**Hand-over note: customer visit, national civil-protection agency**

The agency equips fire brigades and water boards. It wants a remote-controlled, wheeled, amphibious pump robot for flooded streets, underpasses and dykes where no crew can safely stand. It will take 60 a year. Brigade workshops repair everything themselves, so wear parts must be ordinary trade items. This is a premium product: reliability comes before price, but we still have to quote sensibly.

**Pumping**
- Up to 12,000 L/min with no lift, and up to 6 m of head at lower flow.
- Dirty water with solids of 20 mm.
- Two DN200 hoses with Storz 205 couplings. Thrust and drag can reach 5 kN on each.
- Five hours between refuellings.

**Getting there**
- At least 6 km/h on the road, and over 150 mm kerbs.
- It must back down a 1:2.5 bank into water too deep to stand in, float upright and keep pumping.
- It must pull itself out with 1,600 kgf, and be towed with the same pull from either end.
- The operator is often out of sight and needs pictures.

**Transport**
- The agency's covered trailers take 2.5 m length, 1.65 m width and 1.9 m height, with everything aboard and aerials up.
- Ready to run, no more than 1,050 kg.

**Other needs**
- Crews will run rescue tools from it: 30 L/min at 120 bar, half-inch ISO 16028 couplers.
- Emergency stops must be in reach at both ends, and for a mechanic working on the open machine.
- It lives outdoors, gets hosed down and may stand unused for months before a call.

**Our side**
We are a sheet-metal and welding shop. At this number there is no money for press dies or moulds, and our machining bay is small, so long machining jobs will hold up deliveries.

The designer's answer:

**What the flood asks for**

The robot backs into the water, so the intakes belong at the stern and the hoses leave at the bow, toward the bank. The main loads are 15.6 kN on the winch, 7.8 kN on each of two tow eyes per end, and 10 kN from the two hoses together. I count on about 925 kg ready to run.

**Two pumps under a boat**

A single pump with the same water speed would need a bore of 198 × √2 = 280 mm. With the same flange margin it would be 352 mm across. Only 343 mm lies between the hull floor at 563 and the keel line at 220. Two axial pumps of 198 mm bore fit, and each feeds its own hose.

Fixed intakes low enough for shallow water would strike kerbs. The pumps therefore hang on a cradle that swings down 8.3°. Lowered, the strainer baskets stand 43 mm above ground, less about 30 mm of tyre sink; at 9° they would touch it. Raised, they leave about 36° behind the rear tyres, and the foot of a 1:2 bank takes 27°.

**Staying afloat and upright**

Up to a waterline of 820 mm, the hull displaces 1.808 × 0.82 × 0.257 m = 381 L. The side boxes add 162 L, the tyres about 240 L and the fenders about 90 L. Submerged metal makes up most of the rest.

Floats outside the tyres would have only 124 mm a side, since the tyres already span 1,402 of the 1,650 mm. I put them above the wheels as sealed fenders, 1,450 mm over both. The left one also houses the fuel tank.

Backing down a 1:2 bank, I estimate that the water reaches 1,125 mm at the stern before it lifts. The hull's rim is at 1,085, so stern and sides rise to a coaming at 1,170. Cooling air enters under the cover's tail, passes over the coaming into a cold well, and is drawn forward through a baffle. It leaves through the grille and the hump. A level switch stops reverse travel on steeper banks.

**One engine, oil to everything**

Shafts or belts to four wheels and two swinging pumps would need many sealed passages and joints. Oil needs hoses. A 26 kW petrol V-twin turns a tandem pump of 11.5 + 11.5 mL/rev. At 140 bar that takes 23 mL × 14 MPa / 2π = 51 N m, or 57 with losses, against the engine's 69.

- **Wheels:** each has a 475 mL/rev motor with a spring-applied brake. The two on a side run in series, so each sees 70 bar and gives 475 N m. Turning on the spot needs about 400 by estimate, even on dry asphalt, where drive and sideways scrub share a grip of 0.8. Holding on a 30° bank takes 925 × 9.81 × 0.5 × 0.3175 / 4 = 360 N m a wheel, and the brake holds 900. Skid steering avoids steered axles, at the price of tyre scrub.
- **Impellers:** a 19 mL/rev motor at 125 bar gives about 34 N m, my estimate for 6 m of head.
- **Lift:** with the cradle's 88 kg taken at 1 m and 40 kg of water at the strainers, the cylinder needs at most 2.7 kN on its shortest lever, 524 mm. It is rated at 12 kN, and its counterbalance valve holds 5.8 kN.

**Getting a big hose through a small bow**

A Storz 205 head is 275 mm across and the outlets are 284 mm apart. Guard eyes that pass such heads would leave a 9 mm web. Instead, each hose is coupled on the ground to a 203 mm end pipe. The pipe goes through a 230 mm eye into a lip seal, and a quarter turn puts two claws behind the outlet plate. A spring plunger locks it. The claws carry the hose load into the plate, which a beam and a rib stiffen. The pipes travel in racks under the cover.

Behind the outlets, rubber ducts bend in line with the cradle's pivot, so no rotating water joint is needed.

**Pulling 1,600 kgf from a thin bow**

The rope runs 263 mm above the winch plate's lower edge. About that edge the moment is 15.6 × 0.263 = 4.1 kN m, which puts 8.5 kN on each upper M10, or 147 MPa. The screws go into blind holes in solid posts behind the 4.8 mm bow wall, so water has no way past them. A beam carries the pull to the hull's sides. Bracket, tow eyes and hose guard are S355. At a tow eye's hole, 7.8 kN over 20 × 12.7 mm is a mean of 31 MPa; bending round the hole is higher and is left to a pull test.

**Sixty a year without dies**

Nearly everything is laser-cut, folded and welded; the strainer baskets are rolled from stainless sheet. The hull is S235, mostly 3 mm; fenders and cover are 1.5 mm. This asks for straight bends, flat facets and bend reliefs that the weld can fill. Aluminium would be lighter, but the mass limit allows steel, which brigade workshops can weld.

Round water parts that folding can't make are sand-cast in A356 and turned: diffusers, inlet casings and outlet sockets. The impellers are investment-cast stainless with turned tips. The mast's head is printed in PA12. Motor pilots are machined after the flange is welded to its tube, and pivot seats after the cradle is welded, so those welds can't put them off centre.

Engine, valves, hydraulic motors, winch, mast, 6205 bearings and ATV wheels are bought.

**Cables, hoses and stops**

The oil hoses to wheels, pumps and lift leave through bulkhead fittings in the floor. Three looms plug into the outside of the shut control case in the left side box; the battery sits in the right one. Stop buttons are on the panel, on the stern and on each side of the engine bay, because the open cover hides the panel. Cameras look to both sides, astern and from a telescopic mast. The aerials stand on the fenders: on the hump, the 620 mm whip would reach about 2,050 mm.

**Building and repairing it**

The hull is welded, leak-tested and painted first. Tanks and fenders follow, then the bench-built pumps and cradle. Next come wheel motors, valves and the power pack, then electrics, cover and wheels. For service the cover opens 55° on gas struts, and hatches reach the fuel fittings. If one strut loses its gas, the other gives 140 N m against the cover's 160, and the cover would fall on the mechanic. The left strut therefore has a locking sleeve: once the strut is fully out, the sleeve drops onto the end of its tube and holds the cover until it is lifted off by hand. The pump seals run in an oil chamber that is checked yearly for water.

**Check against the brief**

- **12,000 L/min, 6 m head:** to be tested. At full flow, 0.1 m³/s through the 0.018 m² of holes in a flat strainer would run at 5.5 m/s, a velocity head of 1.5 m. A flat strainer would also need clearing of leaves, and nobody can safely wade in to do that. Each pump therefore has a basket with 0.057 m² of holes, where the water runs at 1.7 m/s and, past sharp edges, loses about 0.4 m. Once leaves choke that too, the robot must drive out to have it cleared. How soon it clogs has to be tested.
- **20 mm solids:** met; the strainer holes are 25 mm, and the tightest gap behind them 26.
- **Storz 205 hoses, 5 kN each:** the couplings fit. I estimate 100 MPa in beam and rib; to be tested.
- **Five hours:** to be tested. The tank holds 50 L and may leave 4 L on a 1:2 slope, so the engine may burn 9.2 L/h. At 125 bar it gives about 19 kW and, at 0.35 kg/kWh, burns about 9: too close, so the tank should grow.
- **6 km/h:** met, 6.5 at 60 rpm on tyres loaded to 288 mm radius; 39 L/min allows over 70 rpm.
- **150 mm kerbs:** the loaded keel stands about 190 mm up with the intake raised, so it clears them; the climb itself is to be tested.
- **1:2.5 bank, afloat and upright:** to be tested. Even at 1:2 I expect 45 mm of freeboard.
- **1,600 kgf winch and towing:** each end has two eyes, and the winch is rated for it, but only on its first layer of rope. On a full drum, 400 N m at 38.5 mm gives 10.4 kN: missed. It needs a pulley block or a stronger winch, neither in the model yet. Winch and eyes are to be proved by a pull test.
- **Trailer:** met. Length is about 2,240 over rope and cover, width 1,478 over the side cameras, height 1,678 over the aerial.
- **1,050 kg:** about 925 by estimate, to be weighed. My own aim of 770 kg dry is missed; the estimate is 839.
- **Tools:** 39 L/min at 140 bar leaves 20 bar for valve, pipes and couplers; their loss at 30 L/min has to be worked out.
- **Stops and pictures:** stops met, at bow, stern and both sides of the engine bay. Four cameras send pictures; the radio's range in an underpass has to be tested.
- **Trade wear parts:** met for bearings, shaft seals, tyres and hydraulics; missed for impellers, the inlet casings they run in, strainers and gaskets, which come from us. Our cutting drawings for strainers and gaskets go out with every robot, so that workshops can also make them from trade sheet. Question to the agency: will a spare pair of impellers and casings with each robot do?
- **Outdoors, hosed down, months unused:** to be tested. The steel sheet is painted and the panel's switches are IP67, but rust at the seams and starting after a long stand have to be proved.
- **No moulds, little machining:** not shown. Castings need patterns, and the impellers' waxes a mould unless they are printed; the foundry must say which. Our machining hours have to be added up.
- **Price:** not costed; quotes and shop hours are needed before release.

**Still open**

The model that follows doesn't have the pulley block or stronger winch, the larger fuel tank, or impellers and inlet casings that the trade sells. The agency's answer on spare pairs holds up its release.

design.py (build123d, millimetres) builds the pieces and their assembly, and ends with product, the parts list, where each made piece names the folder of its shop programs. Its other words: bodies: what moves as one, the first standing still; joins: how the copies of a body hold; joints: a tree, each at 0 in the pose drawn; stops: copies that meet at the end of a range; loops: pins that close a linkage; rolls: how it runs on the floor; cables: drawn only; order: each copy with the way it comes from, and how far; show: about six seconds of the product at work; along: threaded on before the wire is fixed; in_place: wound, tied or threaded where it sits; yearly: how many are made in a year; spec: the ratings, loads, sizes and flows of such a product; drives: what moves each axis; tools: tool points with their payload. Part 1 of 6:

FILE: design.py
"""Amphibious four-wheel flood pump robot. The winch is at -x, the robot's left side at -y."""
from functools import cache
from math import atan2, cos, degrees, dist, hypot, radians, sin, sqrt, tan

from build123d import *


# Sheet and plate gauges, and the inside radius at which each is folded
SKIN, PANEL, LID, WALL, PLATE, BRACKET, LUG, HEAVY, FLANGE = 1.52, 1.9, 2.66, 3.04, 4.76, 6.35, 7.94, 9.53, 12.7
BEND = {SKIN: 2, PANEL: 2.5, LID: 3.5, WALL: 4, PLATE: 6, BRACKET: 11}
CLEAR = {3: 3.4, 4: 4.5, 5: 5.5, 6: 6.6, 8: 9, 10: 11, 12: 13.5, 20: 20.5, 22: 22.5}  # clearance holes
PILOT, CLINCH_HOLE, STANDOFF_D, SHOULDER_HOLE = 3.2, 6.4, 7.1, 6.2  # for 4.2 tapping screws, M5 clinch nuts and standoffs, DIN 923 M4 shoulders
# Gaskets are drawn as cut. Standoffs and screw shoulders set the gaps, which squeeze the closed-cell EPDM foam by 30 to 33%; solid EPDM is squeezed by 20%.
FOAM, THIN_FOAM, GASKET, STANDOFF, LID_SHOULDER, PANEL_SHOULDER = 5, 3, 2, 5, 6, 4
FENDER_GAP, LID_GAP, PANEL_GAP, GASKET_GAP = STANDOFF - SKIN, LID_SHOULDER - LID, PANEL_SHOULDER - PANEL, 1.6
FLOAT_HOLE, STANDOFF_BARREL, STANDOFF_HEAD, STANDOFF_HEAD_HIGH = 9, 14, 19.05, 3  # the fenders' screws take 2 of welding error each way
SLIP = 0.3  # round a tube that is welded into a plate
SIDES = (-1, 1)  # left, right

# Running gear
WHEELBASE, TRACK, TYRE_R, LUGS = 1310, 1150, 317.5, 28
AXLES = [(e * WHEELBASE / 2, s) for e in SIDES for s in SIDES]
STUD_CIRCLE, HUB_FACE, HUB_FLANGE, HUB_SPIGOT, HUB_NOSE, HUB_BARREL, HUB_D = 110, 585, 12, 75.8, 18, 28, 136  # 4 x 110 ATV wheel
HUB_TAPER, HUB_KEY, HUB_KEY_TOP, HUB_PULLER = 35, 6, 20, 54  # 35 mm 1:10 motor taper, DIN 6885 key
HUB_WASHER_BORE, HUB_WASHER_D, HUB_WASHER_THICK = 21, 44, 8  # DIN 7349 M20, which bridges the mouth of the taper
AXLE_TUBE, AXLE_END, MOTOR_PILOT, MOTOR_BOLTS, MOTOR_FLANGE_D, MOTOR_EAR = 139.7, 425, 125, 162, 190, 17

# Hull
HULL_X, HULL_Y, FLOOR_Z, KNEE_Z, RIM_Z, LEAN = 904, 410, 563, 828, 1085, 30
SOLE, INSIDE_Y = FLOOR_Z + WALL, HULL_Y - WALL
BOW_TOP = -HULL_X + (RIM_Z - KNEE_Z) * tan(radians(LEAN))
RAIL_Y, KEEL_Z, RAIL_TOP = 308, 220, 400
EYE_Z, BOW_EYE_Y, STERN_EYE_Y = 670, 320, 385
BOW_IN, POST_WIDE, POST_DEEP, POST_THREAD = PLATE - HULL_X, 31.75, 25.4, 14  # posts behind the winch's screws and the tow eyes
HULL_DRAIN, FENDER_DRAIN = (850, 0), (600, 470)
LIMBER, LIMBERS_Y = (40, 14), (-370, -110, 110, 370)  # bilge water runs aft through these notches
SKIRT_SCREW, APRON_RIVETS = (-884, 440), [(-882, 716), (-803, 716)]
STERN_STOP, STERN_CAMERA = (260, 1030), (110, 1030)  # sealed fittings in the stern wall, as (y, z)
COAMING_X, COAMING_Z, COAMING_FOOT, WELL_ROOF_Z = 849, 1170, 650, 1244  # stern and sides rise round the cold well, inside the cover
BILGE_OUTLET, LEVEL_SWITCH = (790, 1145), (815, 1115)  # in the coaming's left and right side, as (x, z)
CAP_HOLES = [(354, KEEL_Z + 7), (354, RAIL_TOP - 8)]
BOX_TOP, BOX_LONG, BOX_SHORT, BOX_Y, BOX_EDGE, RIB_Z = 721, 357, 167, 718, 13, 685
LID_Y = BOX_Y + LID_GAP
BOX_FLARE = (BOX_LONG - BOX_SHORT) / (BOX_TOP - KEEL_Z)
LID_SCREWS = [(e * (BOX_SHORT - BOX_EDGE + (z - KEEL_Z) * BOX_FLARE), z) for e in SIDES for z in range(247, 710, 77)] + [(x, KEEL_Z + 12) for x in (-120, -40, 40, 120)]
WEAR_SCREWS = [(-286, 640), (286, 640)]

# Fenders: sizes of the inside faces
FENDER_IN, FENDER_MID, FENDER_OUT, FENDER_END = HULL_Y + STANDOFF, 682, 723.5, 821
FENDER_LOW, FENDER_WAIST, FENDER_CREASE, FENDER_SHOULDER, FENDER_TOP = 726.5, 880, 936, 1001, 1056.5
NOSE_TOP, NOSE_KNEE, CORNER_X, RECESS_IN, RECESS_OUT, RAKE = -733, 823, -689, -596, -565, 0.66
FENDER_WINDOW, FENDER_BAND = (-715, 812, 757, 1030), 28  # the gasket runs round this opening
FENDER_SCREWS = [(x, z) for x in range(-700, 799, 214) for z in (743, 1044)] + [(-729, 893)]  # from inside the hull, dry at both ends
HATCHES, HATCH_LAP, BOX_ROOM = [(-615, -135), (-120, 405)], 35, 4
HATCH_IN, HATCH_OPENING, HATCH_ROWS, HATCH_EDGE = 425, (450, 655), (438, 667), 18
MARKERS, MARKER_SCREWS, SIDE_CAMERA = [(-429, 940), (720, 940)], 51, (-626, 969)
ANTENNAS, FILLER = {-1: (-704, 655), 1: (425, 655)}, (750, 590)
LAMP_AT, LAMP_SCREWS = (545, 154), [(u, v) for u in (-58, 0, 58) for v in (-52, 52)]

# Instrument panel: across to the left, and up the slope
PANEL_PLANE = Plane((-HULL_X, 0, KNEE_Z), (0, -1, 0), (-cos(radians(LEAN)), 0, sin(radians(LEAN))))
PANEL_SCREWS = [(u, v) for u in range(-390, 391, 78) for v in (13, 283)] + [(u, v) for u in (-390, 390) for v in (80, 148, 216)]
PANEL_MID, PANEL_WINDOW, LOOM_SCREW = 148, (750, 238, 12), (0, 218)
GAUGES, GAUGE_SCREWS = [(-152, 147), (152, 147)], 76
STOP_AT, KNOB_AT, SOCKET_AT, KEY_AT, ISOLATOR_AT, LAMP_SWITCH_AT, ROCKER_AT = (-238, 197), (0, 147), (300, 221), (295, 160), (305, 77), (-302, 80), (0, 77)

# Cover: sizes of the inside faces
COVER_Y, COVER_LOW, COVER_EAVE, COVER_DECK, COVER_END = 458.5, 1089, 1188, 1219, 1055
BROW_X, BROW_Y, BROW_LOW, BROW_HIGH, BROW_ROOT, DECK_FRONT, DECK_WAIST, DECK_END = -913, 436, 1158, 1180, -640, -838, -445, 32
HUMP_Y, HUMP_TOP, HUMP_PEAK, HUMP_REAR, HUMP_END, HUMP_KNEE, FIN_Y = 338.5, 1427, 369, 952, 1027, 1342, 305
GRILLE_Z, GRILLE_FOOT, GRILLE_CREST = 1392, 55, 397
GRILLE_SCREWS = [(x, y, z) for x, z in ((18, COVER_DECK), (955, GRILLE_Z)) for y in (-260, 0, 260)]
HULL_KNUCKLE, COVER_KNUCKLE, HINGE_PIN, KNUCKLE_PITCH, KNUCKLE_LENGTH = 22.225, 19.05, 12.7, 282, 66
HULL_KNUCKLE_WALL, COVER_KNUCKLE_WALL = 4.6, 3
HINGE = (-748, RIM_Z + HULL_KNUCKLE / 2)
COVER_SWING = 55  # the struts end it just before the brow would meet the stop button
SERVICE_STOP, STOP_SHELF, STOP_REACH = (110, 1040), (60, 64), 35  # the open brow hides the panel's stop button, so each side of the engine bay has its own
BROW_EYE, BROW_EYE_D = (400, 225), 22
LATCH_Z, LATCH_X, LATCH_PIN, LATCH_STROKE, KEEPER = 1062, 932, 10, 10, (50, 32)
BAR, BAR_WALL, REST_X, REST_Y, REST_HIGH, FRONT_BAR_X = 25.4, 2.5, 875, 340, 18, -480
STRUT_FOOT, STRUT_HEAD, STRUT_Y, STRUT_EYE = (-60, 800), (-420, 1140), 386, 12
MAST_X, MAST_TOP, MAST_STROKE, MAST_BOLTS, MAST_LEAD, MAST_PAN = -402, 1398, 300, 88, 70, (-270, 90)
HEAD_LEAD, HEAD_GLAND = (30, -33), 12  # the lead comes up beside the camera, through a gland M12 x 1.5
CAMERA_SCREWS, SIREN_SCREWS = [(36, 13), (50, 13)], [(-45, -16), (-45, 16)]
HEAD_LONG, HEAD_WIDE, HEAD_HIGH, HEAD_SCREWS = 134, 100, 70, [(x, y) for x in (-52, 52) for y in (-36, 36)]

# Winch bracket and hose guard
SHELF_Z, SHELF_X, SHELF_Y, GUSSET_Y, DRUM_X, DRUM_Z, ROPE_Z = 803, -1106, 98, 46, -1040, 868, 836
WINCH_BOLTS = [(y, z) for y in (-76, 76) for z in (615, 672, 755)]
WINCH_FEET = [(DRUM_X + x, y) for x in (-38, 38) for y in (-62, 62)]  # 124 x 76 winch foot
FAIRLEAD_Y, HOOK_AT, HOOK_TILT = 78, (-1030, -53, 714), 52
PUMP_Y, PUMP_Z = 142, 360
GUARD_X, GUARD_BOLTS = -955, [(y, z) for y in (-280, 280) for z in (-77, 77)]
GUARD_EYE, GUARD_RING = 230, 253

# Intake cradle and water pumps
PIVOT_X, LIFT_SWING, ARM_Y, OUTLET_X, OUTLET_BOLTS = -380, 8.3, 296, -575, 250  # DN200 outlets; lowered, the strainers stay 43 above the ground, of which the loaded tyres take 30
PIVOT_D, PIVOT_PIN, PIVOT_BUSH, PIVOT_EYE, PIVOT_SEAT, PIVOT_Y = 38.1, 20, 23, 20, 28, 303
PIVOT_SHOULDER, PIVOT_SINK = 25, 3.8  # ISO 7379 20 x 25; the seat's counterbore centres the shoulder
PIVOT = [(PIVOT_X, PUMP_Z)]
PIPE, PIPE_X, SADDLE_X, PUMP_PLATE_X = 203.2, -285, -130, 405
OUTLET_HIGH, OUTLET_BEAM, OUTLET_RIB, OUTLET_RIB_Z, OUTLET_WAIST = 274, 70, 60, 228, 200
SOCKET_D, SOCKET_BORE, SOCKET_DEEP, SOCKET_LONG, SOCKET_THREAD, TAIL_BORE, TAIL_END, SOCKET_SEAL = 272, 228.6, 32, 36, 20, 190, 92, 12.7  # radial lip seal 8 x 9 x 1/2 inch
SOCKET_SEAT, SOCKET_RECESS, END_PIPE_LEAD = 27, 206, 1  # the pipe's chamfered nose goes through the seal, into a recess behind its seat
# An end pipe is coupled to each hose on the ground, pushed through the guard's eye and the plate's notches, and given a quarter turn, until its plunger drops into the guard.
END_PIPE_LONG, END_PIPE_LAP, CLAW_D, CLAW_ARC, NOTCH_ARC, CLAW_PLAY = 470, 15, 227, 50, 54, 0.2
EAR_D, EAR_ARC, STORZ_D, STORZ_LUGS = 278, 24, 275, 220  # Storz 205, for DN200 hose
EAR_GAP, EAR_THREAD, EAR_PITCH, EAR_PIN = 3, 10, 1, 8  # the ear stands off the guard by more than the welding error; index plunger M10 x 1
STOWED, RACK_LOW, RACK_HIGH, RACK_TAB, RACK_FLANGE, RACK_PLAY = (110, 180, 1072), -128, -22, (-120, -80), 28, 7  # for travel they lie in a rack under the cover
LUG_REACH = 44
CYLINDER_TOP, CYLINDER_FOOT, CYLINDER_EYE, CYLINDER_PIN = (165, FLOOR_Z - LUG_REACH), (PUMP_PLATE_X - LUG_REACH, 275), 20, 16
PUMP_TUBE, PUMP_TUBE_WALL, PUMP_TUBE_LONG, PUMP_FLANGE_D, PUMP_BOLTS, PUMP_BORE = 215.9, 3.2, 320, 270, 246, 198
PUMP_X = PUMP_PLATE_X + HEAVY + 2 * GASKET_GAP + PUMP_TUBE_LONG
CAST_FLANGE, DIFFUSER_BACK, DIFFUSER_D, POD_D, VANES, INLET_LONG, INLET_D, STRAINER_BOLTS = 12, -120, 207.5, 100, 5, 180, 226, 212
BASKET_LONG, BASKET_ROWS, BASKET_HOLES = 108, (17.25, 41.75, 66.25, 90.75), 20  # holes in each row
REGISTER, REGISTER_DEEP = 260, 2.5  # centres the inlet casing on the diffuser, for a tip gap of 1
RING_CORD, RING_SEAT, RING_WIDE, END_PLAY = 2.5, 56, 3.2, 0.3  # the O-ring on the motor's spigot is squeezed by 19%
BARREL_BACK = -80
VANE_NOSE, VANE_ANGLE, VANE_THICK = -6, 40, 8  # 26 behind the blades, for solids of 25; the swirl meets them at 28 to 60 degrees
POD_BEARING, POD_BEARING_WIDE, BEARINGS_Z, POD_THROAT, SEAL_D, SEAL_Z = 52, 15, (-106, -61), 38, 42, -6  # 6205 bearings
CHAMBER_D, CHAMBER_Z, LIP_SEAL_Z, LIP_SEAL_WIDE = 68, (-34, -10), -44, 7  # oil chamber of 75 mL; DIN 3760 25 x 42 x 7
OIL_PLUG, OIL_PLUG_LONG, OIL_PLUG_WAY, OIL_PLUG_ANGLES = 10, 8, 13, (30, 174)  # DIN 906 M10 x 1, between the vanes
POD_BOLTS = [(x, y) for x in (-21, 21) for y in (-36, 36)]
SHAFT_D, SHAFT_COLLAR, SHAFT_BACK, SHAFT_SEAT, SHAFT_END, TANG, TANG_DEEP = 25.01, 31, DIFFUSER_BACK + 2, 19.98, 102, 8, 10
IMPELLER_Z, IMPELLER_LONG, IMPELLER_HUB, IMPELLER_D, IMPELLER_BORE = 18, 58, 80, 196, 20
IMPELLER_NOSE, NOSE_LONG = 60, 5
BLADES, BLADE_ARC, BLADE_RISE, BLADE_THICK, BLADE_START, BLADE_TURN = 3, 100, 44, 5, 2, 10
KEY, KEY_LONG, KEY_Z, KEYWAY_TOP = 6, 32, 46, 12.9  # DIN 6885 A 6 x 6
PUMP_PORTS, PUMP_TURN, PUMP_MOTOR_TOP = (-257, -212, -167), 30, 42  # pressure, return and case drain; each pump is turned so that they lean inboard
STAND_PIPE, STAND_PIPE_TOP, PIPE_GLAND, PORT_PAD = 16, 180, 25, (136, 40)  # M16 x 1.5 in the motor, M25 x 1.5 in the pad

# Engine, tanks and valves
CRANK_Z, ENGINE_X, BELL_X, BEARER_X, BEARER_HIGH, BEARER_WIDE, MOUNT_Y, MOUNT_HIGH = 800, 330, 210, (385, 595), 40, 80, 170, 35
BEARER_TOP, BOW_BEAM_X, BOW_BEAM_Z = SOLE + BEARER_HIGH, -780, 780
BELL_BOLTS, BELL_PILOT, OIL_PUMP_BOLTS = 196.8, 177.8, 106.4  # SAE J609 engine face, SAE A pump flange
# Afloat with full tanks, at 925 kg, the water stands at 820, and at 860 at the stern. On a bank the stern lifts once the water at the coaming reaches 1040 (20 degrees), 1125 (1:2) or 1165 (30 degrees).
# The hull is shut up to the coaming's top. A bank of 1:2 is the steepest to launch from: on a steeper one the level switch stops reverse travel with 35 of freeboard left. The bilge pump throws out rain and spray.
# Cold air enters under the cover's tail and falls over the coaming into the well behind the baffle; engine and cooler draw it forward, and it leaves by grille and hump.
BAFFLE_X, BAFFLE_TOP, BAFFLE_GROMMET, ENGINE_LONG, ENGINE_INLET, INLET_BORE = 742, 1180, (330, 900), 400, 240, 206
COOLER_Z, COOLER_CORE, COOLER_BOLTS = 1090, (640, 136), [(y, z) for y in (-338, 338) for z in (-65, 65)]
STACK, STACK_D, STACK_HOLE = (520, 250, 1402), 48, 76  # the exhaust leaves through the grille's flat top
BILGE_PUMP_AT, BILGE_FEET, BLOWER_AT, BLOWER_REACH = (BILGE_OUTLET[0], -220), [(0, -58), (0, 58)], (590, 830), 60
OIL_TANK, OIL_TANK_AT = (320, 520, 260), (-570, 0, SOLE + FLANGE + PLATE)
FUEL_TANK, FUEL_TANK_AT = (250, 790, 262), (410, -HULL_Y - FLANGE, 887)  # 50 litres
OIL_FEET_X, OIL_FEET_Y = 120, 285
OIL_PADS, FUEL_PADS = [(e * OIL_FEET_X, s * OIL_FEET_Y) for e in SIDES for s in SIDES], [(x, y) for x in (-105, 105) for y in (-300, 300)]
OIL_FILLER, OIL_FILTER, LEAK_INLET, OIL_DRAIN, SUCTION_Z = (-80, -150), (70, 120), (90, -90), (-180, 32), 55
FUEL_PICKUP, FUEL_SENDER, FUEL_VENT, DIP_REACH, DIP_OFF = (335, 530), (335, 610), (55, 565), 238, 8.5  # all under the rear hatch
BREATHER_TAIL, BREATHER_Z, BREATHER_CREST, BREATHER_MOUTH = 40, 14, 1130, (438, 1092)  # the tank's vent hose loops over the hull's rim, and ends outside it, behind the cover's side
OIL_BAFFLE_Y, OIL_BAFFLE_END, OIL_BAFFLE_HIGH = 60, -90, 200
BOSS_D, BOSS_HIGH, BOSS_SPIGOT, BOSS_SINK, BOSS_THREAD, PAD = 50, 14, 44, 3, 36, 32  # M36 x 1.5
BLOCK, BLOCK_X, BLOCK_Y, STATIONS = (230, 88.9, 87), -150, 215, (-81, -27, 27, 81)
FACE_PORTS, FACE_HOLE = {"P": (10.4, 0), "T": (-10.4, 0), "A": (0, -8.8), "B": (0, 8.7)}, 7  # ISO 4401-03-02 valve face
FACE_SCREWS, FACE_THREAD, VALVE_GRIP, MODULE_HIGH = [(-15.5, -21.5), (15.5, -21.5), (-16.25, 19), (16.25, 19)], 12, 42, 40
PORT, PORT_DEPTH, PORT_DEEP, PORT_STUD, SPOT_FACE, SPOT_DEEP = 18, 24, 20, 12, 25, 1  # ISO 9974-1 M18 x 1.5
END_PORT, END_DEEP, END_STUD, GALLERY, GALLERY_Y, GALLERY_DEPTH = 22, 21, 14, 15, 18, 62  # ISO 9974-1 M22 x 1.5
BLOCK_BOLT_X, BLOCK_BOLT_Y, BLOCK_SINK, SINK_D, BLOCK_FOOT, BULKHEAD_REACH = 54, 34, 17, 15, 50.8, 146
BLOCK_BOLTS = [(e * BLOCK_BOLT_X, s * BLOCK_BOLT_Y) for e in SIDES for s in SIDES]
BULKHEADS = [(BLOCK_X + x, s * (BLOCK_Y + d)) for s in SIDES for d in (-BULKHEAD_REACH, BULKHEAD_REACH) for x in STATIONS[:3 if s < 0 else 2]]
TEE_X, TEE_DROP = -330, 47
TEES = [(TEE_X, s * (BLOCK_Y + d)) for d in (-BULKHEAD_REACH, BULKHEAD_REACH) for s in SIDES]  # case drains inboard, brake release outboard
COUPLERS = [(-850, 43), (-850, -18)]
BOX_PADS, CASE_Y, BATTERY_Y = 146, 615, 580
BOARD, BOARD_HOLES = (180, 110), [(x, y) for x in (-85, -30, 30, 85) for y in (-50, 50)]
FUSE_BOX_AT, CONTACTOR_AT, RADIO_AT = (-560, 930), (-650, 790), (-330, 900)
UNIT_REACH, CASE_SOCKETS, SIGNAL_PLUG = (90, 45, 65), (-60, 0, 60), (30, 16)
CASE_SOCKET, CASE_SOCKET_Z, PLUG_THREAD, PLUG_D, PLUG_END = 32, 44, 28, 36, 50  # M32 x 1.5 in the case, M28 x 1.5 in the plug's ring
LOOM_D, LOOM_GLAND, LOOM_GLANDS = 12, 50, [(x, 660) for x in (75, 0, -75)]  # M50 x 1.5, split: the looms go through the wall with their plugs on
VENTS, VENT_D, TRUNK, TRUNK_SUMP = [(85, 600), (300, 700)], 30, (44, 355, 16), 20  # the battery's box breathes by two trunks of 7 cm2, in below and out at its top; EN 62485-2 asks for 4
UNIT_HOLES = [(x + e * reach, z) for (x, z), reach in zip((FUSE_BOX_AT, CONTACTOR_AT, RADIO_AT), UNIT_REACH) for e in SIDES]
BLOWER_HOLES = [(BLOWER_AT[0] + e * BLOWER_REACH, BLOWER_AT[1]) for e in SIDES]
GLANDS = {-1: [(-40, 1000), (-500, 1000)], 1: [(-30, 660), (30, 660)]}  # sealed: the fuel hose and the tank's vent hose, and the battery's cables
GROMMETS = {-1: [(-130, 960), (-90, 1000)], 1: [(-130, 960), (-200, 1000)]}  # open, so that the fenders breathe
WINCH_GLANDS = [(135, 745), (190, 745)]
CLAW_Z = SOCKET_DEEP - 1 - CLAW_PLAY - HEAVY  # along an end pipe, from the end that goes into the socket
EAR_Z = SOCKET_DEEP - 1 + OUTLET_X + LUG - GUARD_X + PLATE + EAR_GAP
PAD_Z = EAR_Z - EAR_GAP - HEAVY
RACKS_X = [STOWED[0] - z for z in (CLAW_Z + HEAVY + RACK_PLAY, PAD_Z - RACK_PLAY - PANEL)]
RACK_SCREWS = [(-RACK_FLANGE / 2 - 3, z) for z in (RACK_TAB[0] + 10, RACK_TAB[1] - 10)]
RACK_HOLES = [(x + u, STOWED[2] + z) for x in RACKS_X for u, z in RACK_SCREWS]


# ---- Tools of the drawing office

CUT, FOOT = Mode.SUBTRACT, (Align.CENTER, Align.CENTER, Align.MIN)
UP, DOWN, FORE, AFT, LEFT, RIGHT = (0, 0, 1), (0, 0, -1), (-1, 0, 0), (1, 0, 0), (0, -1, 0), (0, 1, 0)
HALF_TURN = Rot(0, 0, 180)


def aim(at, way, x=None):
    """A place whose z axis points along way."""
    return Plane(at, x or (AFT if abs(Vector(way).normalized().X) < 0.9 else RIGHT), way).location


def ring(d, count, start=0):
    return [(d / 2 * cos(radians(start + 360 * k / count)), d / 2 * sin(radians(start + 360 * k / count))) for k in range(count)]


def outline(*corners):
    return Polygon(*corners, align=None)


def holes(d, points):
    with Locations(*points):
        Circle(d / 2, mode=CUT)


def window(x0, x1, y0, y1, r):
    with Locations(((x0 + x1) / 2, (y0 + y1) / 2)):
        RectangleRounded(x1 - x0, y1 - y0, r, mode=CUT)


def vents(long, wide, points, mode=CUT):
    """Slots with pointed ends."""
    a, b = long / 2, wide / 2
    with Locations(*points):
        Polygon((-a, 0), (b - a, -b), (a - b, -b), (a, 0), (a - b, b), (b - a, b), align=None, mode=mode)


def pierce(plane, d, points, reach=8):
    """Holes through the sheet that lies on plane."""
    with BuildSketch(plane) as marks:
        with Locations(*points):
            Circle(d / 2)
    extrude(marks.sketch, amount=reach, both=True, mode=CUT)


def half(*corners):
    """The half section, as (radius, height), of a round piece."""
    with BuildSketch(Plane.XZ) as section:
        outline(*corners)
    return section.sketch


def rod(d, start, end, mode=Mode.ADD):
    with Locations(aim(start, Vector(end) - Vector(start))):
        Cylinder(d / 2, dist(start, end), align=FOOT, mode=mode)


def disc(d, z0, z1, mode=Mode.ADD, at=((0, 0),)):
    with Locations(*[(x, y, z0) for x, y in at]):
        Cylinder(d / 2, z1 - z0, align=FOOT, mode=mode)


def hexagon(flats, z0, z1, mode=Mode.ADD):
    with BuildSketch(Plane.XY.offset(z0)) as section:
        RegularPolygon(flats / 2, 6, major_radius=False)
    extrude(section.sketch, amount=z1 - z0, mode=mode)


def block(x0, x1, y0, y1, z0, z1, r=0, mode=Mode.ADD):
    """A block whose upright edges have the radius r."""
    with BuildSketch(Plane.XY.offset(z0)) as section:
        with Locations(((x0 + x1) / 2, (y0 + y1) / 2)):
            RectangleRounded(x1 - x0, y1 - y0, r) if r else Rectangle(x1 - x0, y1 - y0)
    extrude(section.sketch, amount=z1 - z0, mode=mode)


def edges_of(corners):
    return list(zip(corners, corners[1:] + corners[:1]))


def normal_of(corners):
    return sum((a.cross(b) for a, b in edges_of(corners)), Vector()).normalized()


def shared_edge(first, second):
    """An edge of each facet, where the two lie along one another."""
    for a, b in edges_of(first):
        way = (b - a).normalized()
        for c, d in edges_of(second):
            lo, hi = sorted(((c - a).dot(way), (d - a).dot(way)))
            if max((p - a).cross(way).length for p in (c, d)) < 1e-6 and min(hi, (b - a).length) - max(lo, 0) > 1:
                return a, way, (d - c).dot(way) > 0


def set_back(corners, start, inward):
    """What is left of a facet beyond the line where its bend begins."""
    kept = []
    for a, b in edges_of(corners):
        u, v = (a - start).dot(inward), (b - start).dot(inward)
        kept += [a] * (u >= 0) + ([a + (b - a) * (u / (u - v))] if u * v < 0 else [])
    return kept


def folded(t, metal, *facets, r=None):
    """Folded sheet. The facets are flat polygons on one face of it, and the metal lies toward `metal` from the first.
    Each later facet hangs on an earlier one by a bend along the edge that they share."""
    r, facets, bends = r or BEND[t], [[Vector(p) for p in f] for f in facets], []
    if normal_of(facets[0]).dot(Vector(metal)) < 0:
        facets[0].reverse()
    for k in range(1, len(facets)):
        j, (start, way, same) = next((j, e) for j in range(k) if (e := shared_edge(facets[j], facets[k])))
        if same:
            facets[k].reverse()
        bends.append((j, k, start, way))
    normals, zones = [normal_of(f) for f in facets], []
    for j, k, start, way in bends:
        into_j, into_k = normals[j].cross(way), way.cross(normals[k])
        inside = into_k.dot(normals[j]) < 0
        radius = r if inside else r + t
        back = radius * tan(radians(normals[j].get_angle(normals[k])) / 2)
        facets[j], facets[k] = set_back(facets[j], start + into_j * back, into_j), set_back(facets[k], start + into_k * back, into_k)
        zones.append((j, k, way, start + into_j * back, start + into_k * back, radius, 1 if inside else -1))
    solids = [Solid.extrude(Face(Wire.make_polygon(f)), n * t) for f, n in zip(facets, normals)]
    for j, k, way, on_j, on_k, radius, sign in zones:
        spans = [[(p - on).dot(way) for p in facets[i] if (p - on).cross(way).length < 1e-6] for i, on in ((j, on_j), (k, on_k))]
        lo, hi = max(map(min, spans)), min(map(max, spans))
        centre = on_j + way * lo - normals[j] * sign * radius
        rays = [n * sign for n in (normals[j], (normals[j] + normals[k]).normalized(), normals[k])]
        near, far = ([centre + n * length for n in rays] for length in (radius, radius + sign * t))
        section = Wire([Edge.make_three_point_arc(*near), Edge.make_line(near[2], far[2]), Edge.make_three_point_arc(*far[::-1]), Edge.make_line(far[0], near[0])])
        solids.append(Solid.extrude(Face(section), way * (hi - lo)))
    return solids[0].fuse(*solids[1:]).clean()


def nipped(facet, *tips):
    """The facet with corners cut off as bend reliefs, which the weld fills."""
    facet = zip(facet[-1:] + facet, facet, facet[1:] + facet)
    return [p for a, b, c in facet for p in ([Vector(b) + (Vector(e) - Vector(b)).normalized() * 3 for e in (a, c)] if b in tips else [b])]


def strip(line, y0, y1):
    """The facets of a sheet that follows line, given as (x, z), from y0 to y1."""
    return [[(a[0], y0, a[1]), (b[0], y0, b[1]), (b[0], y1, b[1]), (a[0], y1, a[1])] for a, b in zip(line, line[1:])]


def flat(t, corners, *drilled):
    """A plain plate; each of drilled is a diameter and its points."""
    with BuildPart() as plate:
        with BuildSketch():
            outline(*corners)
            for d, points in drilled:
                holes(d, points)
        extrude(amount=t)
    return plate.part


def tube(d, wall, long):
    with BuildPart() as length:
        with BuildSketch():
            Circle(d / 2)
            Circle(d / 2 - wall, mode=CUT)
        extrude(amount=long)
    return length.part


def other_hand(piece):
    with BuildPart() as mirrored:
        add(mirror(piece, Plane.XZ, mode=Mode.PRIVATE))
    return mirrored.part


def box_corners(x0, x1, y0, y1):
    return [(x0, y0), (x1, y0), (x1, y1), (x0, y1)]


def swung(point, centre, angle):
    """An (x, z) point turned about centre; a positive angle raises what lies aft."""
    x, z, a = point[0] - centre[0], point[1] - centre[1], radians(angle)
    return centre[0] + x * cos(a) - z * sin(a), centre[1] + x * sin(a) + z * cos(a)


# ---- Hull: welded from 3 mm plate, the bow from 5 mm

def make_floor():
    return flat(WALL, box_corners(-HULL_X, HULL_X, -HULL_Y, HULL_Y), (CLEAR[22], BULKHEADS + TEES + COUPLERS), (BOSS_SPIGOT + SLIP, [HULL_DRAIN]))


def hull_side(side, *drilled):
    corners = [(-HULL_X, SOLE), (HULL_X, SOLE), (HULL_X, RIM_Z), (COAMING_X, RIM_Z), (COAMING_X, COAMING_Z), (BAFFLE_X, COAMING_Z), (COAMING_FOOT, RIM_Z), (BOW_TOP, RIM_Z), (-HULL_X, KNEE_Z)]
    return flat(WALL, corners, (FLOAT_HOLE, FENDER_SCREWS), (CLEAR[20], GLANDS[side]), (25, GROMMETS[side]), (CLINCH_HOLE, RACK_HOLES), *drilled)


def make_left_wall():
    return hull_side(-1, (CLEAR[8], [(FUEL_TANK_AT[0] + y, FUEL_TANK_AT[2] + x) for x, y in FUEL_PADS]), (CLINCH_HOLE, BLOWER_HOLES),
                     (CLEAR[22], [BILGE_OUTLET]), (LOOM_GLAND + 0.5, LOOM_GLANDS))


def make_right_wall():
    return hull_side(1, (CLINCH_HOLE, UNIT_HOLES), (CLEAR[22], [LEVEL_SWITCH]), (VENT_D, VENTS))


def make_bow_wall():
    with BuildPart() as wall:
        add(folded(PLATE, AFT, *strip([(-HULL_X, SOLE), (-HULL_X, KNEE_Z), (BOW_TOP, RIM_Z), (BOW_TOP + 45, RIM_Z)], -INSIDE_Y, INSIDE_Y)))
        with BuildSketch(PANEL_PLANE):
            with Locations((0, PANEL_MID)):
                RectangleRounded(*PANEL_WINDOW)
        extrude(amount=-PLATE, mode=CUT)
        pierce(PANEL_PLANE, 4, PANEL_SCREWS)
        pierce(Plane.YZ.offset(-HULL_X), CLEAR[10], WINCH_BOLTS)
        pierce(Plane.YZ.offset(-HULL_X), CLEAR[20], WINCH_GLANDS)  # winch cables
    return wall.part


def make_stern_wall():
    with BuildPart() as wall:
        add(folded(WALL, FORE, *strip([(HULL_X, SOLE), (HULL_X, RIM_Z), (COAMING_X, RIM_Z), (COAMING_X, COAMING_Z)], -INSIDE_Y, INSIDE_Y)))
        pierce(Plane.YZ.offset(HULL_X), CLEAR[22], [STERN_STOP, STERN_CAMERA])
        pierce(Plane.XY.offset(RIM_Z), CLEAR[6], [(REST_X, s * REST_Y) for s in SIDES])
    return wall.part


def make_latch_keeper():
    """Takes the latch's pin outside the stern wall, which stays shut."""
    with BuildPart() as keeper:
        with BuildSketch():
            RectangleRounded(*KEEPER, 3)
            SlotOverall(LATCH_PIN + 10, LATCH_PIN + 1, mode=CUT)
        extrude(amount=FLANGE)
    return keeper.part


def make_vent_trunk():
    """Welded tight over a hole in the hull's side, which is z = 0; it is open only at its top, above the waterline. The weld fills its bend reliefs."""
    a, (_, long, deep), relief = TRUNK[0] / 2, TRUNK, 3
    sides = [[(x, y, z) for y, z in ((relief, deep), (long, deep), (long, 0), (0, 0), (0, deep - relief), (relief, deep - relief))] for x in (-a, a)]
    edge = [(a - relief, deep), (a - relief, deep - relief), (a - SLIP, deep - relief), (a - SLIP, 0)]
    foot = [(x, 0, z) for x, z in edge + [(-x, z) for x, z in edge[::-1]]]
    with BuildPart() as trunk:
        add(folded(SKIN, UP, [(x, y, deep) for x, y in box_corners(-a, a, 0, long)], *sides, foot))
    return trunk.part


def make_stop_shelf():
    return flat(WALL, box_corners(-STOP_SHELF[0] / 2, STOP_SHELF[0] / 2, STOP_REACH - STOP_SHELF[1], STOP_REACH), (CLEAR[22], [(0, 0)]))


def make_baffle():
    """Parts the cold air from the hot, and carries the oil cooler."""
    with BuildPart() as baffle:
        add(folded(PANEL, AFT, *strip([(BAFFLE_X, SOLE), (BAFFLE_X, BAFFLE_TOP), (BAFFLE_X + 25, BAFFLE_TOP)], -INSIDE_Y, INSIDE_Y)))
        face = Plane.YZ.offset(BAFFLE_X)
        with BuildSketch(face):
            with Locations((0, COOLER_Z)):
                RectangleRounded(*COOLER_CORE, 8)
            with Locations(*[(y, SOLE) for y in LIMBERS_Y]):
                RectangleRounded(LIMBER[0], 2 * LIMBER[1], 6)
        extrude(amount=PANEL, mode=CUT)
        pierce(face, INLET_BORE, [(0, CRANK_Z)])
        pierce(face, CLEAR[8], [(y, COOLER_Z + z) for y, z in COOLER_BOLTS])
        pierce(face, 25, [BAFFLE_GROMMET])
    return baffle.part


INLET_SEAL = 17  # the engine's fan cowl squeezes it by 30%


def make_inlet_seal():
    return tube(ENGINE_INLET, (ENGINE_INLET - INLET_BORE) / 2, INLET_SEAL)


def make_skirt():
    return flat(WALL, box_corners(WALL - HULL_X, HULL_X - WALL, KEEL_Z, FLOOR_Z), (AXLE_TUBE + SLIP, [(e * WHEELBASE / 2, TYRE_R) for e in SIDES]), (34, PIVOT), (CLEAR[10], [SKIRT_SCREW]))


def make_rail():
    """The left rail, a channel that the skirt closes; the right one is the same piece turned round."""
    long, section = HULL_X - WALL, [(-INSIDE_Y, KEEL_Z), (-RAIL_Y, KEEL_Z), (-RAIL_Y, RAIL_TOP + 10), (-INSIDE_Y, RAIL_TOP + 10)]
    with BuildPart() as rail:
        add(folded(WALL, UP, *[[(-long, *a), (long, *a), (long, *b), (-long, *b)] for a, b in zip(section, section[1:])]))
        pierce(Plane.XZ.offset(RAIL_Y), AXLE_TUBE + SLIP, [(e * WHEELBASE / 2, TYRE_R) for e in SIDES])
        pierce(Plane.XZ.offset(RAIL_Y), PIVOT_D + SLIP, [(e * PIVOT_X, PUMP_Z) for e in SIDES])  # pivot and drain
    return rail.part


def make_cheek():
    return flat(WALL, [(RAIL_Y, RAIL_TOP), (HULL_Y, RAIL_TOP), (HULL_Y, FLOOR_Z), (218, FLOOR_Z), (RAIL_Y, 465)])


def make_rail_cap():
    with BuildPart() as cap:
        with BuildSketch():
            outline(*box_corners(RAIL_Y, HULL_Y, KEEL_Z, RAIL_TOP))
            window(RAIL_Y + 14, HULL_Y - 18, KEEL_Z + 14, RAIL_TOP - 16, 3)
            holes(CLEAR[4], CAP_HOLES)
        extrude(amount=PLATE)
    return cap.part


def make_axle_tube():
    return tube(AXLE_TUBE, PLATE, AXLE_END - RAIL_Y + 4)


def make_motor_flange():
    """Welded to its axle tube on the bench; pilot and threads are cut afterwards."""
    with BuildPart() as flange:
        revolve(half((MOTOR_PILOT / 2, 0), (MOTOR_FLANGE_D / 2, 0), (MOTOR_FLANGE_D / 2, FLANGE), (MOTOR_PILOT / 2 + 1, FLANGE), (MOTOR_PILOT / 2, FLANGE - 1)), Axis.Z)
        disc(12, 0, FLANGE, CUT, ring(MOTOR_BOLTS, 4, 45))
    return flange.part


def make_tow_eye():
    with BuildPart() as eye:
        with BuildSketch():
            outline(*box_corners(0, 42, -32, 32))
            with Locations((42, 0)):
                Circle(32)
            holes(44, [(42, 0)])
        extrude(amount=FLANGE)
    return eye.part


POST_HIGH = BOW_BEAM_Z - SOLE


def make_eye_post():
    with BuildPart() as post:
        Box(POST_DEEP, POST_WIDE, POST_HIGH, align=FOOT)
    return post.part


def make_winch_post():
    """Its holes are blind, and it is welded all round: no water gets past the winch's screws."""
    with BuildPart() as post:
        add(make_eye_post())
        for _, z in WINCH_BOLTS[:3]:
            rod(10, (-POST_DEEP / 2, 0, z - SOLE), (POST_THREAD - POST_DEEP / 2, 0, z - SOLE), CUT)
    return post.part


# ---- Side boxes

def trapezoid(inset=0, top=BOX_TOP):
    side = inset * hypot(1, BOX_FLARE)
    low, high = (BOX_SHORT - side + (z - KEEL_Z) * BOX_FLARE for z in (KEEL_Z + inset, top))
    return [(-high, top), (-low, KEEL_Z + inset), (low, KEEL_Z + inset), (high, top)]


def make_box_shell():
    with BuildPart() as shell:
        add(folded(LID, AFT, *strip(trapezoid(top=BOX_TOP - LID - 1), -BOX_Y + PLATE, -HULL_Y)))
    return shell.part


def make_box_top():
    return flat(LID, box_corners(-BOX_LONG, BOX_LONG, HULL_Y, BOX_Y - PLATE))


def box_frame(t, screw):
    with BuildPart() as frame:
        with BuildSketch():
            outline(*trapezoid())
            with BuildSketch(mode=CUT) as opening:
                outline(*trapezoid(25, BOX_TOP - 25))
                fillet(opening.vertices(), 12)
            holes(screw, LID_SCREWS)
        extrude(amount=t)
    return frame.part


def make_box_frame():
    return box_frame(PLATE, 4)


def make_box_gasket():
    return box_frame(FOAM, SHOULDER_HOLE)


def make_box_lid():
    return flat(LID, trapezoid(), (SHOULDER_HOLE, LID_SCREWS), (CLINCH_HOLE, WEAR_SCREWS))


def make_lid_rib():
    """Keeps the lid's top edge, which has no screws, on the gasket."""
    return flat(PLATE, [(-300, 0), (300, 0), (200, 40), (-200, 40)])


def make_wear_plate():
    with BuildPart() as plate:
        with BuildSketch() as face:
            outline(*trapezoid(20, 669))
            fillet(face.vertices(), 16)
            holes(CLEAR[5], WEAR_SCREWS)
        extrude(amount=SKIN)
    return plate.part


# ---- Fenders: faceted floats that keep the robot upright in the water, drawn for the left side

def nose(y, z):
    return NOSE_TOP - (FENDER_TOP - z) * tan(radians(LEAN)), -y, z


def raked(point):
    """Where the raking crease from point meets the fender's bottom."""
    return point[0] + (point[2] - FENDER_LOW) * RAKE, point[1], FENDER_LOW


def aft_of(point):
    return FENDER_END, point[1], point[2]


TOP_IN, TOP_OUT, KNEE_IN, KNEE_OUT = nose(FENDER_IN, FENDER_TOP), nose(FENDER_MID, FENDER_TOP), nose(FENDER_IN, NOSE_KNEE), nose(FENDER_MID, FENDER_WAIST)
CORNER_HIGH = (CORNER_X, -FENDER_OUT, FENDER_SHOULDER)
CORNER_LOW = (CORNER_X - (FENDER_SHOULDER - FENDER_CREASE) * tan(radians(LEAN)), -FENDER_OUT, FENDER_CREASE)
NOOK_IN, NOOK_OUT = (RECESS_IN, -FENDER_MID, FENDER_WAIST), (RECESS_OUT, -FENDER_OUT, FENDER_CREASE)
LAMP_PLANE = Plane(Vector(nose(0, NOSE_KNEE)) + PANEL_PLANE.z_dir * SKIN, LEFT, PANEL_PLANE.z_dir)


def hatch_holes(x0, x1):
    """Four along each edge and one at each end, as (x, distance from the robot's middle)."""
    a, b = x0 + HATCH_EDGE, x1 - HATCH_EDGE
    return [(a + (b - a) * k / 3, y) for k in range(4) for y in HATCH_ROWS] + [(x, sum(HATCH_ROWS) / 2) for x in (a, b)]


HATCH_SCREWS = [p for ends in HATCHES for p in hatch_holes(*ends)]


def fender_skin(side):
    top, flank = Plane.XY.offset(FENDER_TOP), Plane.XZ.offset(FENDER_OUT)
    with BuildPart() as skin:
        add(folded(SKIN, LEFT,
                   [CORNER_HIGH, CORNER_LOW, NOOK_OUT, raked(NOOK_OUT), aft_of(raked(NOOK_OUT)), aft_of(CORNER_HIGH)],
                   [raked(KNEE_IN), raked(KNEE_OUT), raked(NOOK_IN), raked(NOOK_OUT), aft_of(raked(NOOK_OUT)), aft_of(raked(KNEE_IN))],
                   [TOP_OUT, CORNER_HIGH, aft_of(CORNER_HIGH), aft_of(TOP_OUT)],
                   [TOP_IN, TOP_OUT, aft_of(TOP_OUT), aft_of(TOP_IN)]))
        for x0, x1 in HATCHES:  # openings under the hatches
            block(x0 + HATCH_LAP, x1 - HATCH_LAP, -HATCH_OPENING[1], -HATCH_OPENING[0], FENDER_TOP - 1, FENDER_TOP + 3, 15, CUT)
        pierce(top, STANDOFF_D, [(x, -y) for x, y in HATCH_SCREWS])
        pierce(top, CLEAR[22], [(ANTENNAS[side][0], -ANTENNAS[side][1])])
        pierce(Plane.XY.offset(FENDER_LOW), BOSS_SPIGOT + SLIP, [(FENDER_DRAIN[0], -FENDER_DRAIN[1])])
        if side < 0:
            pierce(top, 44, [(FILLER[0], -FILLER[1])])
        pierce(flank, CLEAR[22], [SIDE_CAMERA])
        pierce(flank, 9, MARKERS)
        pierce(flank, PILOT, [(x + e * MARKER_SCREWS, z) for x, z in MARKERS for e in SIDES])
    return skin.part


def make_left_fender():
    return fender_skin(-1)


def make_right_fender():
    return other_hand(fender_skin(1))


def make_left_nose():
    chin, corner = (nipped(f, KNEE_OUT, TOP_OUT) for f in ([KNEE_IN, KNEE_OUT, raked(KNEE_OUT), raked(KNEE_IN)], [TOP_OUT, CORNER_HIGH, CORNER_LOW, KNEE_OUT]))  # bend relief
    with BuildPart() as facets:
        add(folded(SKIN, FORE, [TOP_IN, TOP_OUT, KNEE_OUT, KNEE_IN], chin, corner))
        pierce(LAMP_PLANE, PILOT, [(LAMP_AT[0] + u, LAMP_AT[1] + v) for u, v in LAMP_SCREWS])
        pierce(LAMP_PLANE, 14, [LAMP_AT])
    return facets.part


def make_right_nose():
    return other_hand(make_left_nose())


def make_left_recess():
    seam = [(x - 0.4, y, z) for x, y, z in (NOOK_OUT, NOOK_IN)]
    roof = nipped([KNEE_OUT, CORNER_LOW, *seam], seam[1])
    back = nipped([NOOK_IN, NOOK_OUT, raked(NOOK_OUT), raked(NOOK_IN)], NOOK_IN, raked(NOOK_OUT))  # bend reliefs
    with BuildPart() as facets:
        add(folded(SKIN, RIGHT, [KNEE_OUT, NOOK_IN, raked(NOOK_IN), raked(KNEE_OUT)], roof, back))
    return facets.part


def make_right_recess():
    return other_hand(make_left_recess())


def make_fender_end():
    return flat(SKIN, [(FENDER_IN, FENDER_LOW), (FENDER_OUT, FENDER_LOW), (FENDER_OUT, FENDER_SHOULDER), (FENDER_MID, FENDER_TOP), (FENDER_IN, FENDER_TOP)])

def make_fender_back():
    """Faces the hull's side across the gasket; its opening passes the fuel tank and the wiring."""
    with BuildPart() as back:
        with BuildSketch():
            outline((-HULL_X, 702), (HULL_X, 702), (HULL_X, RIM_Z), (BOW_TOP, RIM_Z), (-HULL_X, KNEE_Z))
            window(-BOX_LONG - 5, BOX_LONG + 5, 680, BOX_TOP + BOX_ROOM, 3)  # round the side box
            window(*FENDER_WINDOW, 6)
            holes(STANDOFF_BARREL + SLIP, FENDER_SCREWS)
            holes(5, APRON_RIVETS)
        extrude(amount=SKIN)
    return back.part


def make_fender_standoff():
    """Its head lies behind the fender's back, at z = 0, so that the screw pulls it against the sheet; its barrel sets the gasket's gap."""
    a, b = STANDOFF_BARREL / 2, STANDOFF_HEAD / 2
    with BuildPart() as standoff:
        revolve(half((2.5, -STANDOFF_HEAD_HIGH), (b, -STANDOFF_HEAD_HIGH), (b, 0), (a, 0), (a, STANDOFF - 0.5), (a - 0.5, STANDOFF), (2.5, STANDOFF)), Axis.Z)
    return standoff.part


def make_fender_gasket():
    x0, x1, z0, z1 = FENDER_WINDOW
    with BuildPart() as gasket:
        with BuildSketch():
            outline(*box_corners(x0 - FENDER_BAND, x1 + FENDER_BAND, z0 - FENDER_BAND, z1 + FENDER_BAND))
            window(*FENDER_WINDOW, 6)
            holes(STANDOFF_BARREL, FENDER_SCREWS)
        extrude(amount=FOAM)
    return gasket.part


def hatch(x0, x1):
    """About its middle; it lies on its gasket on the fender's top, and folds down over the shoulder."""
    slope, a, z = atan2(FENDER_TOP - FENDER_SHOULDER, FENDER_OUT - FENDER_MID), (x1 - x0) / 2, FENDER_TOP + STANDOFF
    y = FENDER_MID + SKIN * tan(slope / 2)
    section = [(-HATCH_IN, z), (-y, z), (-y - 50 * cos(slope), z - 50 * sin(slope))]
    with BuildPart() as lid:
        add(folded(SKIN, UP, *[[(-a, *p), (a, *p), (a, *q), (-a, *q)] for p, q in zip(section, section[1:])], r=BEND[SKIN] + SKIN))
        pierce(Plane.XY.offset(z), CLEAR[5], [(x, -y) for x, y in hatch_holes(-a, a)])
    return lid.part


def hatch_gasket(x0, x1):
    a = (x1 - x0) / 2
    with BuildPart() as gasket:
        with BuildSketch():
            outline(*box_corners(2 - a, a - 2, 3 - FENDER_MID, -HATCH_IN - 1))
            window(HATCH_LAP - a, a - HATCH_LAP, -HATCH_OPENING[1], -HATCH_OPENING[0], 15)
            holes(STANDOFF_D, [(x, -y) for x, y in hatch_holes(-a, a)])
        extrude(amount=FOAM)
    return gasket.part


def make_front_hatch_gasket():
    return hatch_gasket(*HATCHES[0])


def make_rear_hatch_gasket():
    return hatch_gasket(*HATCHES[1])


def make_front_hatch():
    return hatch(*HATCHES[0])


def make_rear_hatch():
    return hatch(*HATCHES[1])


def make_lamp_guard():
    """A perforated box over the left lamp."""
    line = [(-43, 0), (-43, 21), (43, 21), (43, 0)]
    feet = [[(x, s * y, 0) for x, y in ((-50, 43), (50, 43), (50, 47), (69, 47.5), (69, 62), (-69, 62), (-69, 47.5), (-50, 47))] for s in SIDES]
    face = [(s * x, s * y, 21) for s in SIDES for x, y in ((50, -43), (50, -39), (56, -39), (56, 39), (50, 39), (50, 43))]
    walls = [[(-50, *a), (50, *a), (50, *b), (-50, *b)] for a, b in (line[:2], line[2:])]
    cheeks = [[(s * 56, -39, 21), (s * 56, 39, 21), (s * 56, 39, 0), (s * 56, -39, 0)] for s in SIDES]
    with BuildPart() as guard:
        add(folded(SKIN, UP, face, *cheeks, *walls, *feet))
        with BuildSketch(Plane.XY.offset(21)):
            with Locations(*[(u, 15 * row) for row in range(-2, 3) for u in ((-15, 15) if row % 2 else (-30, 0, 30))]):
                SlotOverall(16, 10)
        extrude(amount=SKIN, mode=CUT)
        pierce(Plane.XY, CLEAR[4], LAMP_SCREWS)
    return guard.part


def make_panel():
    with BuildPart() as panel:
        with BuildSketch():
            with Locations((0, PANEL_MID)):
                RectangleRounded(808, 290, 4)
            holes(SHOULDER_HOLE, PANEL_SCREWS)
            holes(64, GAUGES)
            holes(2.6, [(u + a, v + b) for u, v in GAUGES for a, b in ring(GAUGE_SCREWS, 3, 90)] + [LOOM_SCREW])
            holes(CLEAR[22], [STOP_AT, KNOB_AT, SOCKET_AT, KEY_AT, ISOLATOR_AT, LAMP_SWITCH_AT])
            with Locations(ROCKER_AT):
                Rectangle(36.2, 22.2, mode=CUT)
        extrude(amount=PANEL)
    return panel.part


def make_panel_gasket():
    with BuildPart() as gasket:
        with BuildSketch():
            with Locations((0, PANEL_MID)):
                RectangleRounded(804, 286, 4)
                RectangleRounded(*PANEL_WINDOW, mode=CUT)
            holes(SHOULDER_HOLE, PANEL_SCREWS)
        extrude(amount=THIN_FOAM)
    return gasket.part


# ---- Cover

def taper(x, z, side=-1):
    """A point on the edge of the brow, which narrows toward its tip."""
    return x, side * (COVER_Y - (COVER_Y - BROW_Y) * (x - BROW_ROOT) / (BROW_X - BROW_ROOT)), z


def across(a, b):
    return [taper(*a), taper(*b), taper(*b, 1), taper(*a, 1)]


HUMP_OUT = HUMP_Y + SKIN
BROW_WAY = Vector(BROW_X - BROW_ROOT, 0, BROW_LOW - COVER_LOW).normalized()
BROW_PLANE = Plane((BROW_ROOT, 0, COVER_LOW), RIGHT, Vector(RIGHT).cross(BROW_WAY))
HUMP_BREAK = HUMP_REAR + (HUMP_END - HUMP_REAR) * (HUMP_TOP - GRILLE_Z) / (HUMP_TOP - HUMP_KNEE)
HUMP_FOOT = (DECK_END, COVER_DECK + 2)
HINGE_WEB = abs((Vector(HINGE[0], 0, HINGE[1]) - BROW_PLANE.origin).dot(BROW_PLANE.z_dir)) - SKIN - COVER_KNUCKLE / 2


def make_brow():
    with BuildPart() as brow:
        add(folded(SKIN, DOWN, across((BROW_ROOT, COVER_LOW), (BROW_X, BROW_LOW)), across((BROW_X, BROW_LOW), (BROW_X, BROW_HIGH))))
        with BuildSketch(BROW_PLANE):
            vents(62, 11, [(96 * k + 48 * (row % 2), 142 + 29 * row) for row in range(4) for k in range(-4, 5 - row % 2) if abs(k) < 4 or row % 2], Mode.ADD)
            with Locations(BROW_EYE):
                Circle(BROW_EYE_D / 2)
        extrude(amount=3, both=True, mode=CUT)
    return brow.part


def make_deck():
    edge = [taper(DECK_FRONT, COVER_DECK), taper(BROW_ROOT, COVER_DECK), (DECK_WAIST, -COVER_Y, COVER_DECK), (-270, -HUMP_OUT, COVER_DECK), (DECK_END, -HUMP_OUT, COVER_DECK)]
    top = Plane.XY.offset(COVER_DECK)
    with BuildPart() as deck:
        add(folded(SKIN, UP, edge + [(x, -y, z) for x, y, z in edge[::-1]], across((DECK_FRONT, COVER_DECK), (BROW_X, BROW_HIGH))))
        pierce(top, 58, [(MAST_X, 0)])
        pierce(top, 16, [(MAST_X + MAST_LEAD, 0)])  # mast lead
        pierce(top, CLEAR[6], [(MAST_X + x, y) for x, y in ring(MAST_BOLTS, 4, 45)])
        pierce(top, CLINCH_HOLE, [p[:2] for p in GRILLE_SCREWS[:3]])
    return deck.part


def make_left_cover_side():
    flank = [(BROW_ROOT, COVER_LOW), (COVER_END, COVER_LOW), (COVER_END, COVER_EAVE), (-300, COVER_EAVE), (DECK_WAIST, COVER_DECK), (BROW_ROOT, COVER_DECK)]
    tip = [(BROW_ROOT, COVER_LOW), (BROW_ROOT, COVER_DECK), (DECK_FRONT, COVER_DECK), (BROW_X, BROW_HIGH), (BROW_X, BROW_LOW)]
    with BuildPart() as side:
        add(folded(SKIN, LEFT, [(x, -COVER_Y, z) for x, z in flank], [taper(*p) for p in tip]))
        with BuildSketch(Plane.XZ.offset(COVER_Y)):
            for x in (-568, -155):
                vents(56, 12, [(x + 94 * k, 1141) for k in range(3)] + [(x + 47 + 94 * k, z) for k in range(2) for z in (1112, 1170)], Mode.ADD)
            vents(48, 13, [(550 + 76 * k, 1139) for k in range(7)] + [(592 + 76 * k, z) for k in range(6) for z in (1109, 1169)], Mode.ADD)
        extrude(amount=SKIN, mode=CUT)
    return side.part


def make_right_cover_side():
    return other_hand(make_left_cover_side())


def make_left_bevel():
    """Three facets that lead from the deck down to the cover's side."""
    front, rear = Vector(-270, -HUMP_OUT, COVER_DECK), Vector(DECK_END - 2, -HUMP_OUT, COVER_DECK)
    low_front, low_rear, toe = Vector(-300, -COVER_Y, COVER_EAVE), Vector(0, -COVER_Y, COVER_EAVE), Vector(90, -HUMP_OUT, COVER_EAVE)
    with BuildPart() as bevel:
        add(folded(SKIN, UP, [front, rear, low_rear, low_front], [front, low_front, (DECK_WAIST, -COVER_Y, COVER_DECK)], [rear, rear + (low_rear - rear) * 0.94, rear + (toe - rear) * 0.94]))
    return bevel.part


def make_right_bevel():
    return other_hand(make_left_bevel())


def make_ledge():
    return flat(SKIN, [(2, COVER_Y), (2, 448), (80, HUMP_OUT), (HUMP_END + SKIN, HUMP_OUT), (HUMP_END + SKIN, COVER_Y)])


def make_hump_side():
    with BuildPart() as side:
        with BuildSketch():
            outline((DECK_END, COVER_EAVE), (HUMP_END, COVER_EAVE), (HUMP_END, HUMP_KNEE), (HUMP_REAR, HUMP_TOP), (HUMP_PEAK, HUMP_TOP), HUMP_FOOT)
            with BuildSketch(mode=CUT):  # the air cleaner breathes here
                with Locations((448, 1273)):
                    Circle(80)
                window(360, 540, 1160, 1198, 1)
            for row, (first, count) in enumerate(((451, 6), (586, 5), (630, 4), (586, 5), (630, 4), (586, 5))):
                vents(54, 13, [(first + 88 * k, 1378 - 31 * row) for k in range(count)])
        extrude(amount=SKIN)
    return side.part


def make_fin_cap():
    with BuildPart() as cap:
        add(folded(SKIN, UP, *strip([HUMP_FOOT, (HUMP_PEAK, HUMP_TOP), (HUMP_REAR, HUMP_TOP), (HUMP_BREAK, GRILLE_Z)], 0, HUMP_Y - FIN_Y)))
    return cap.part
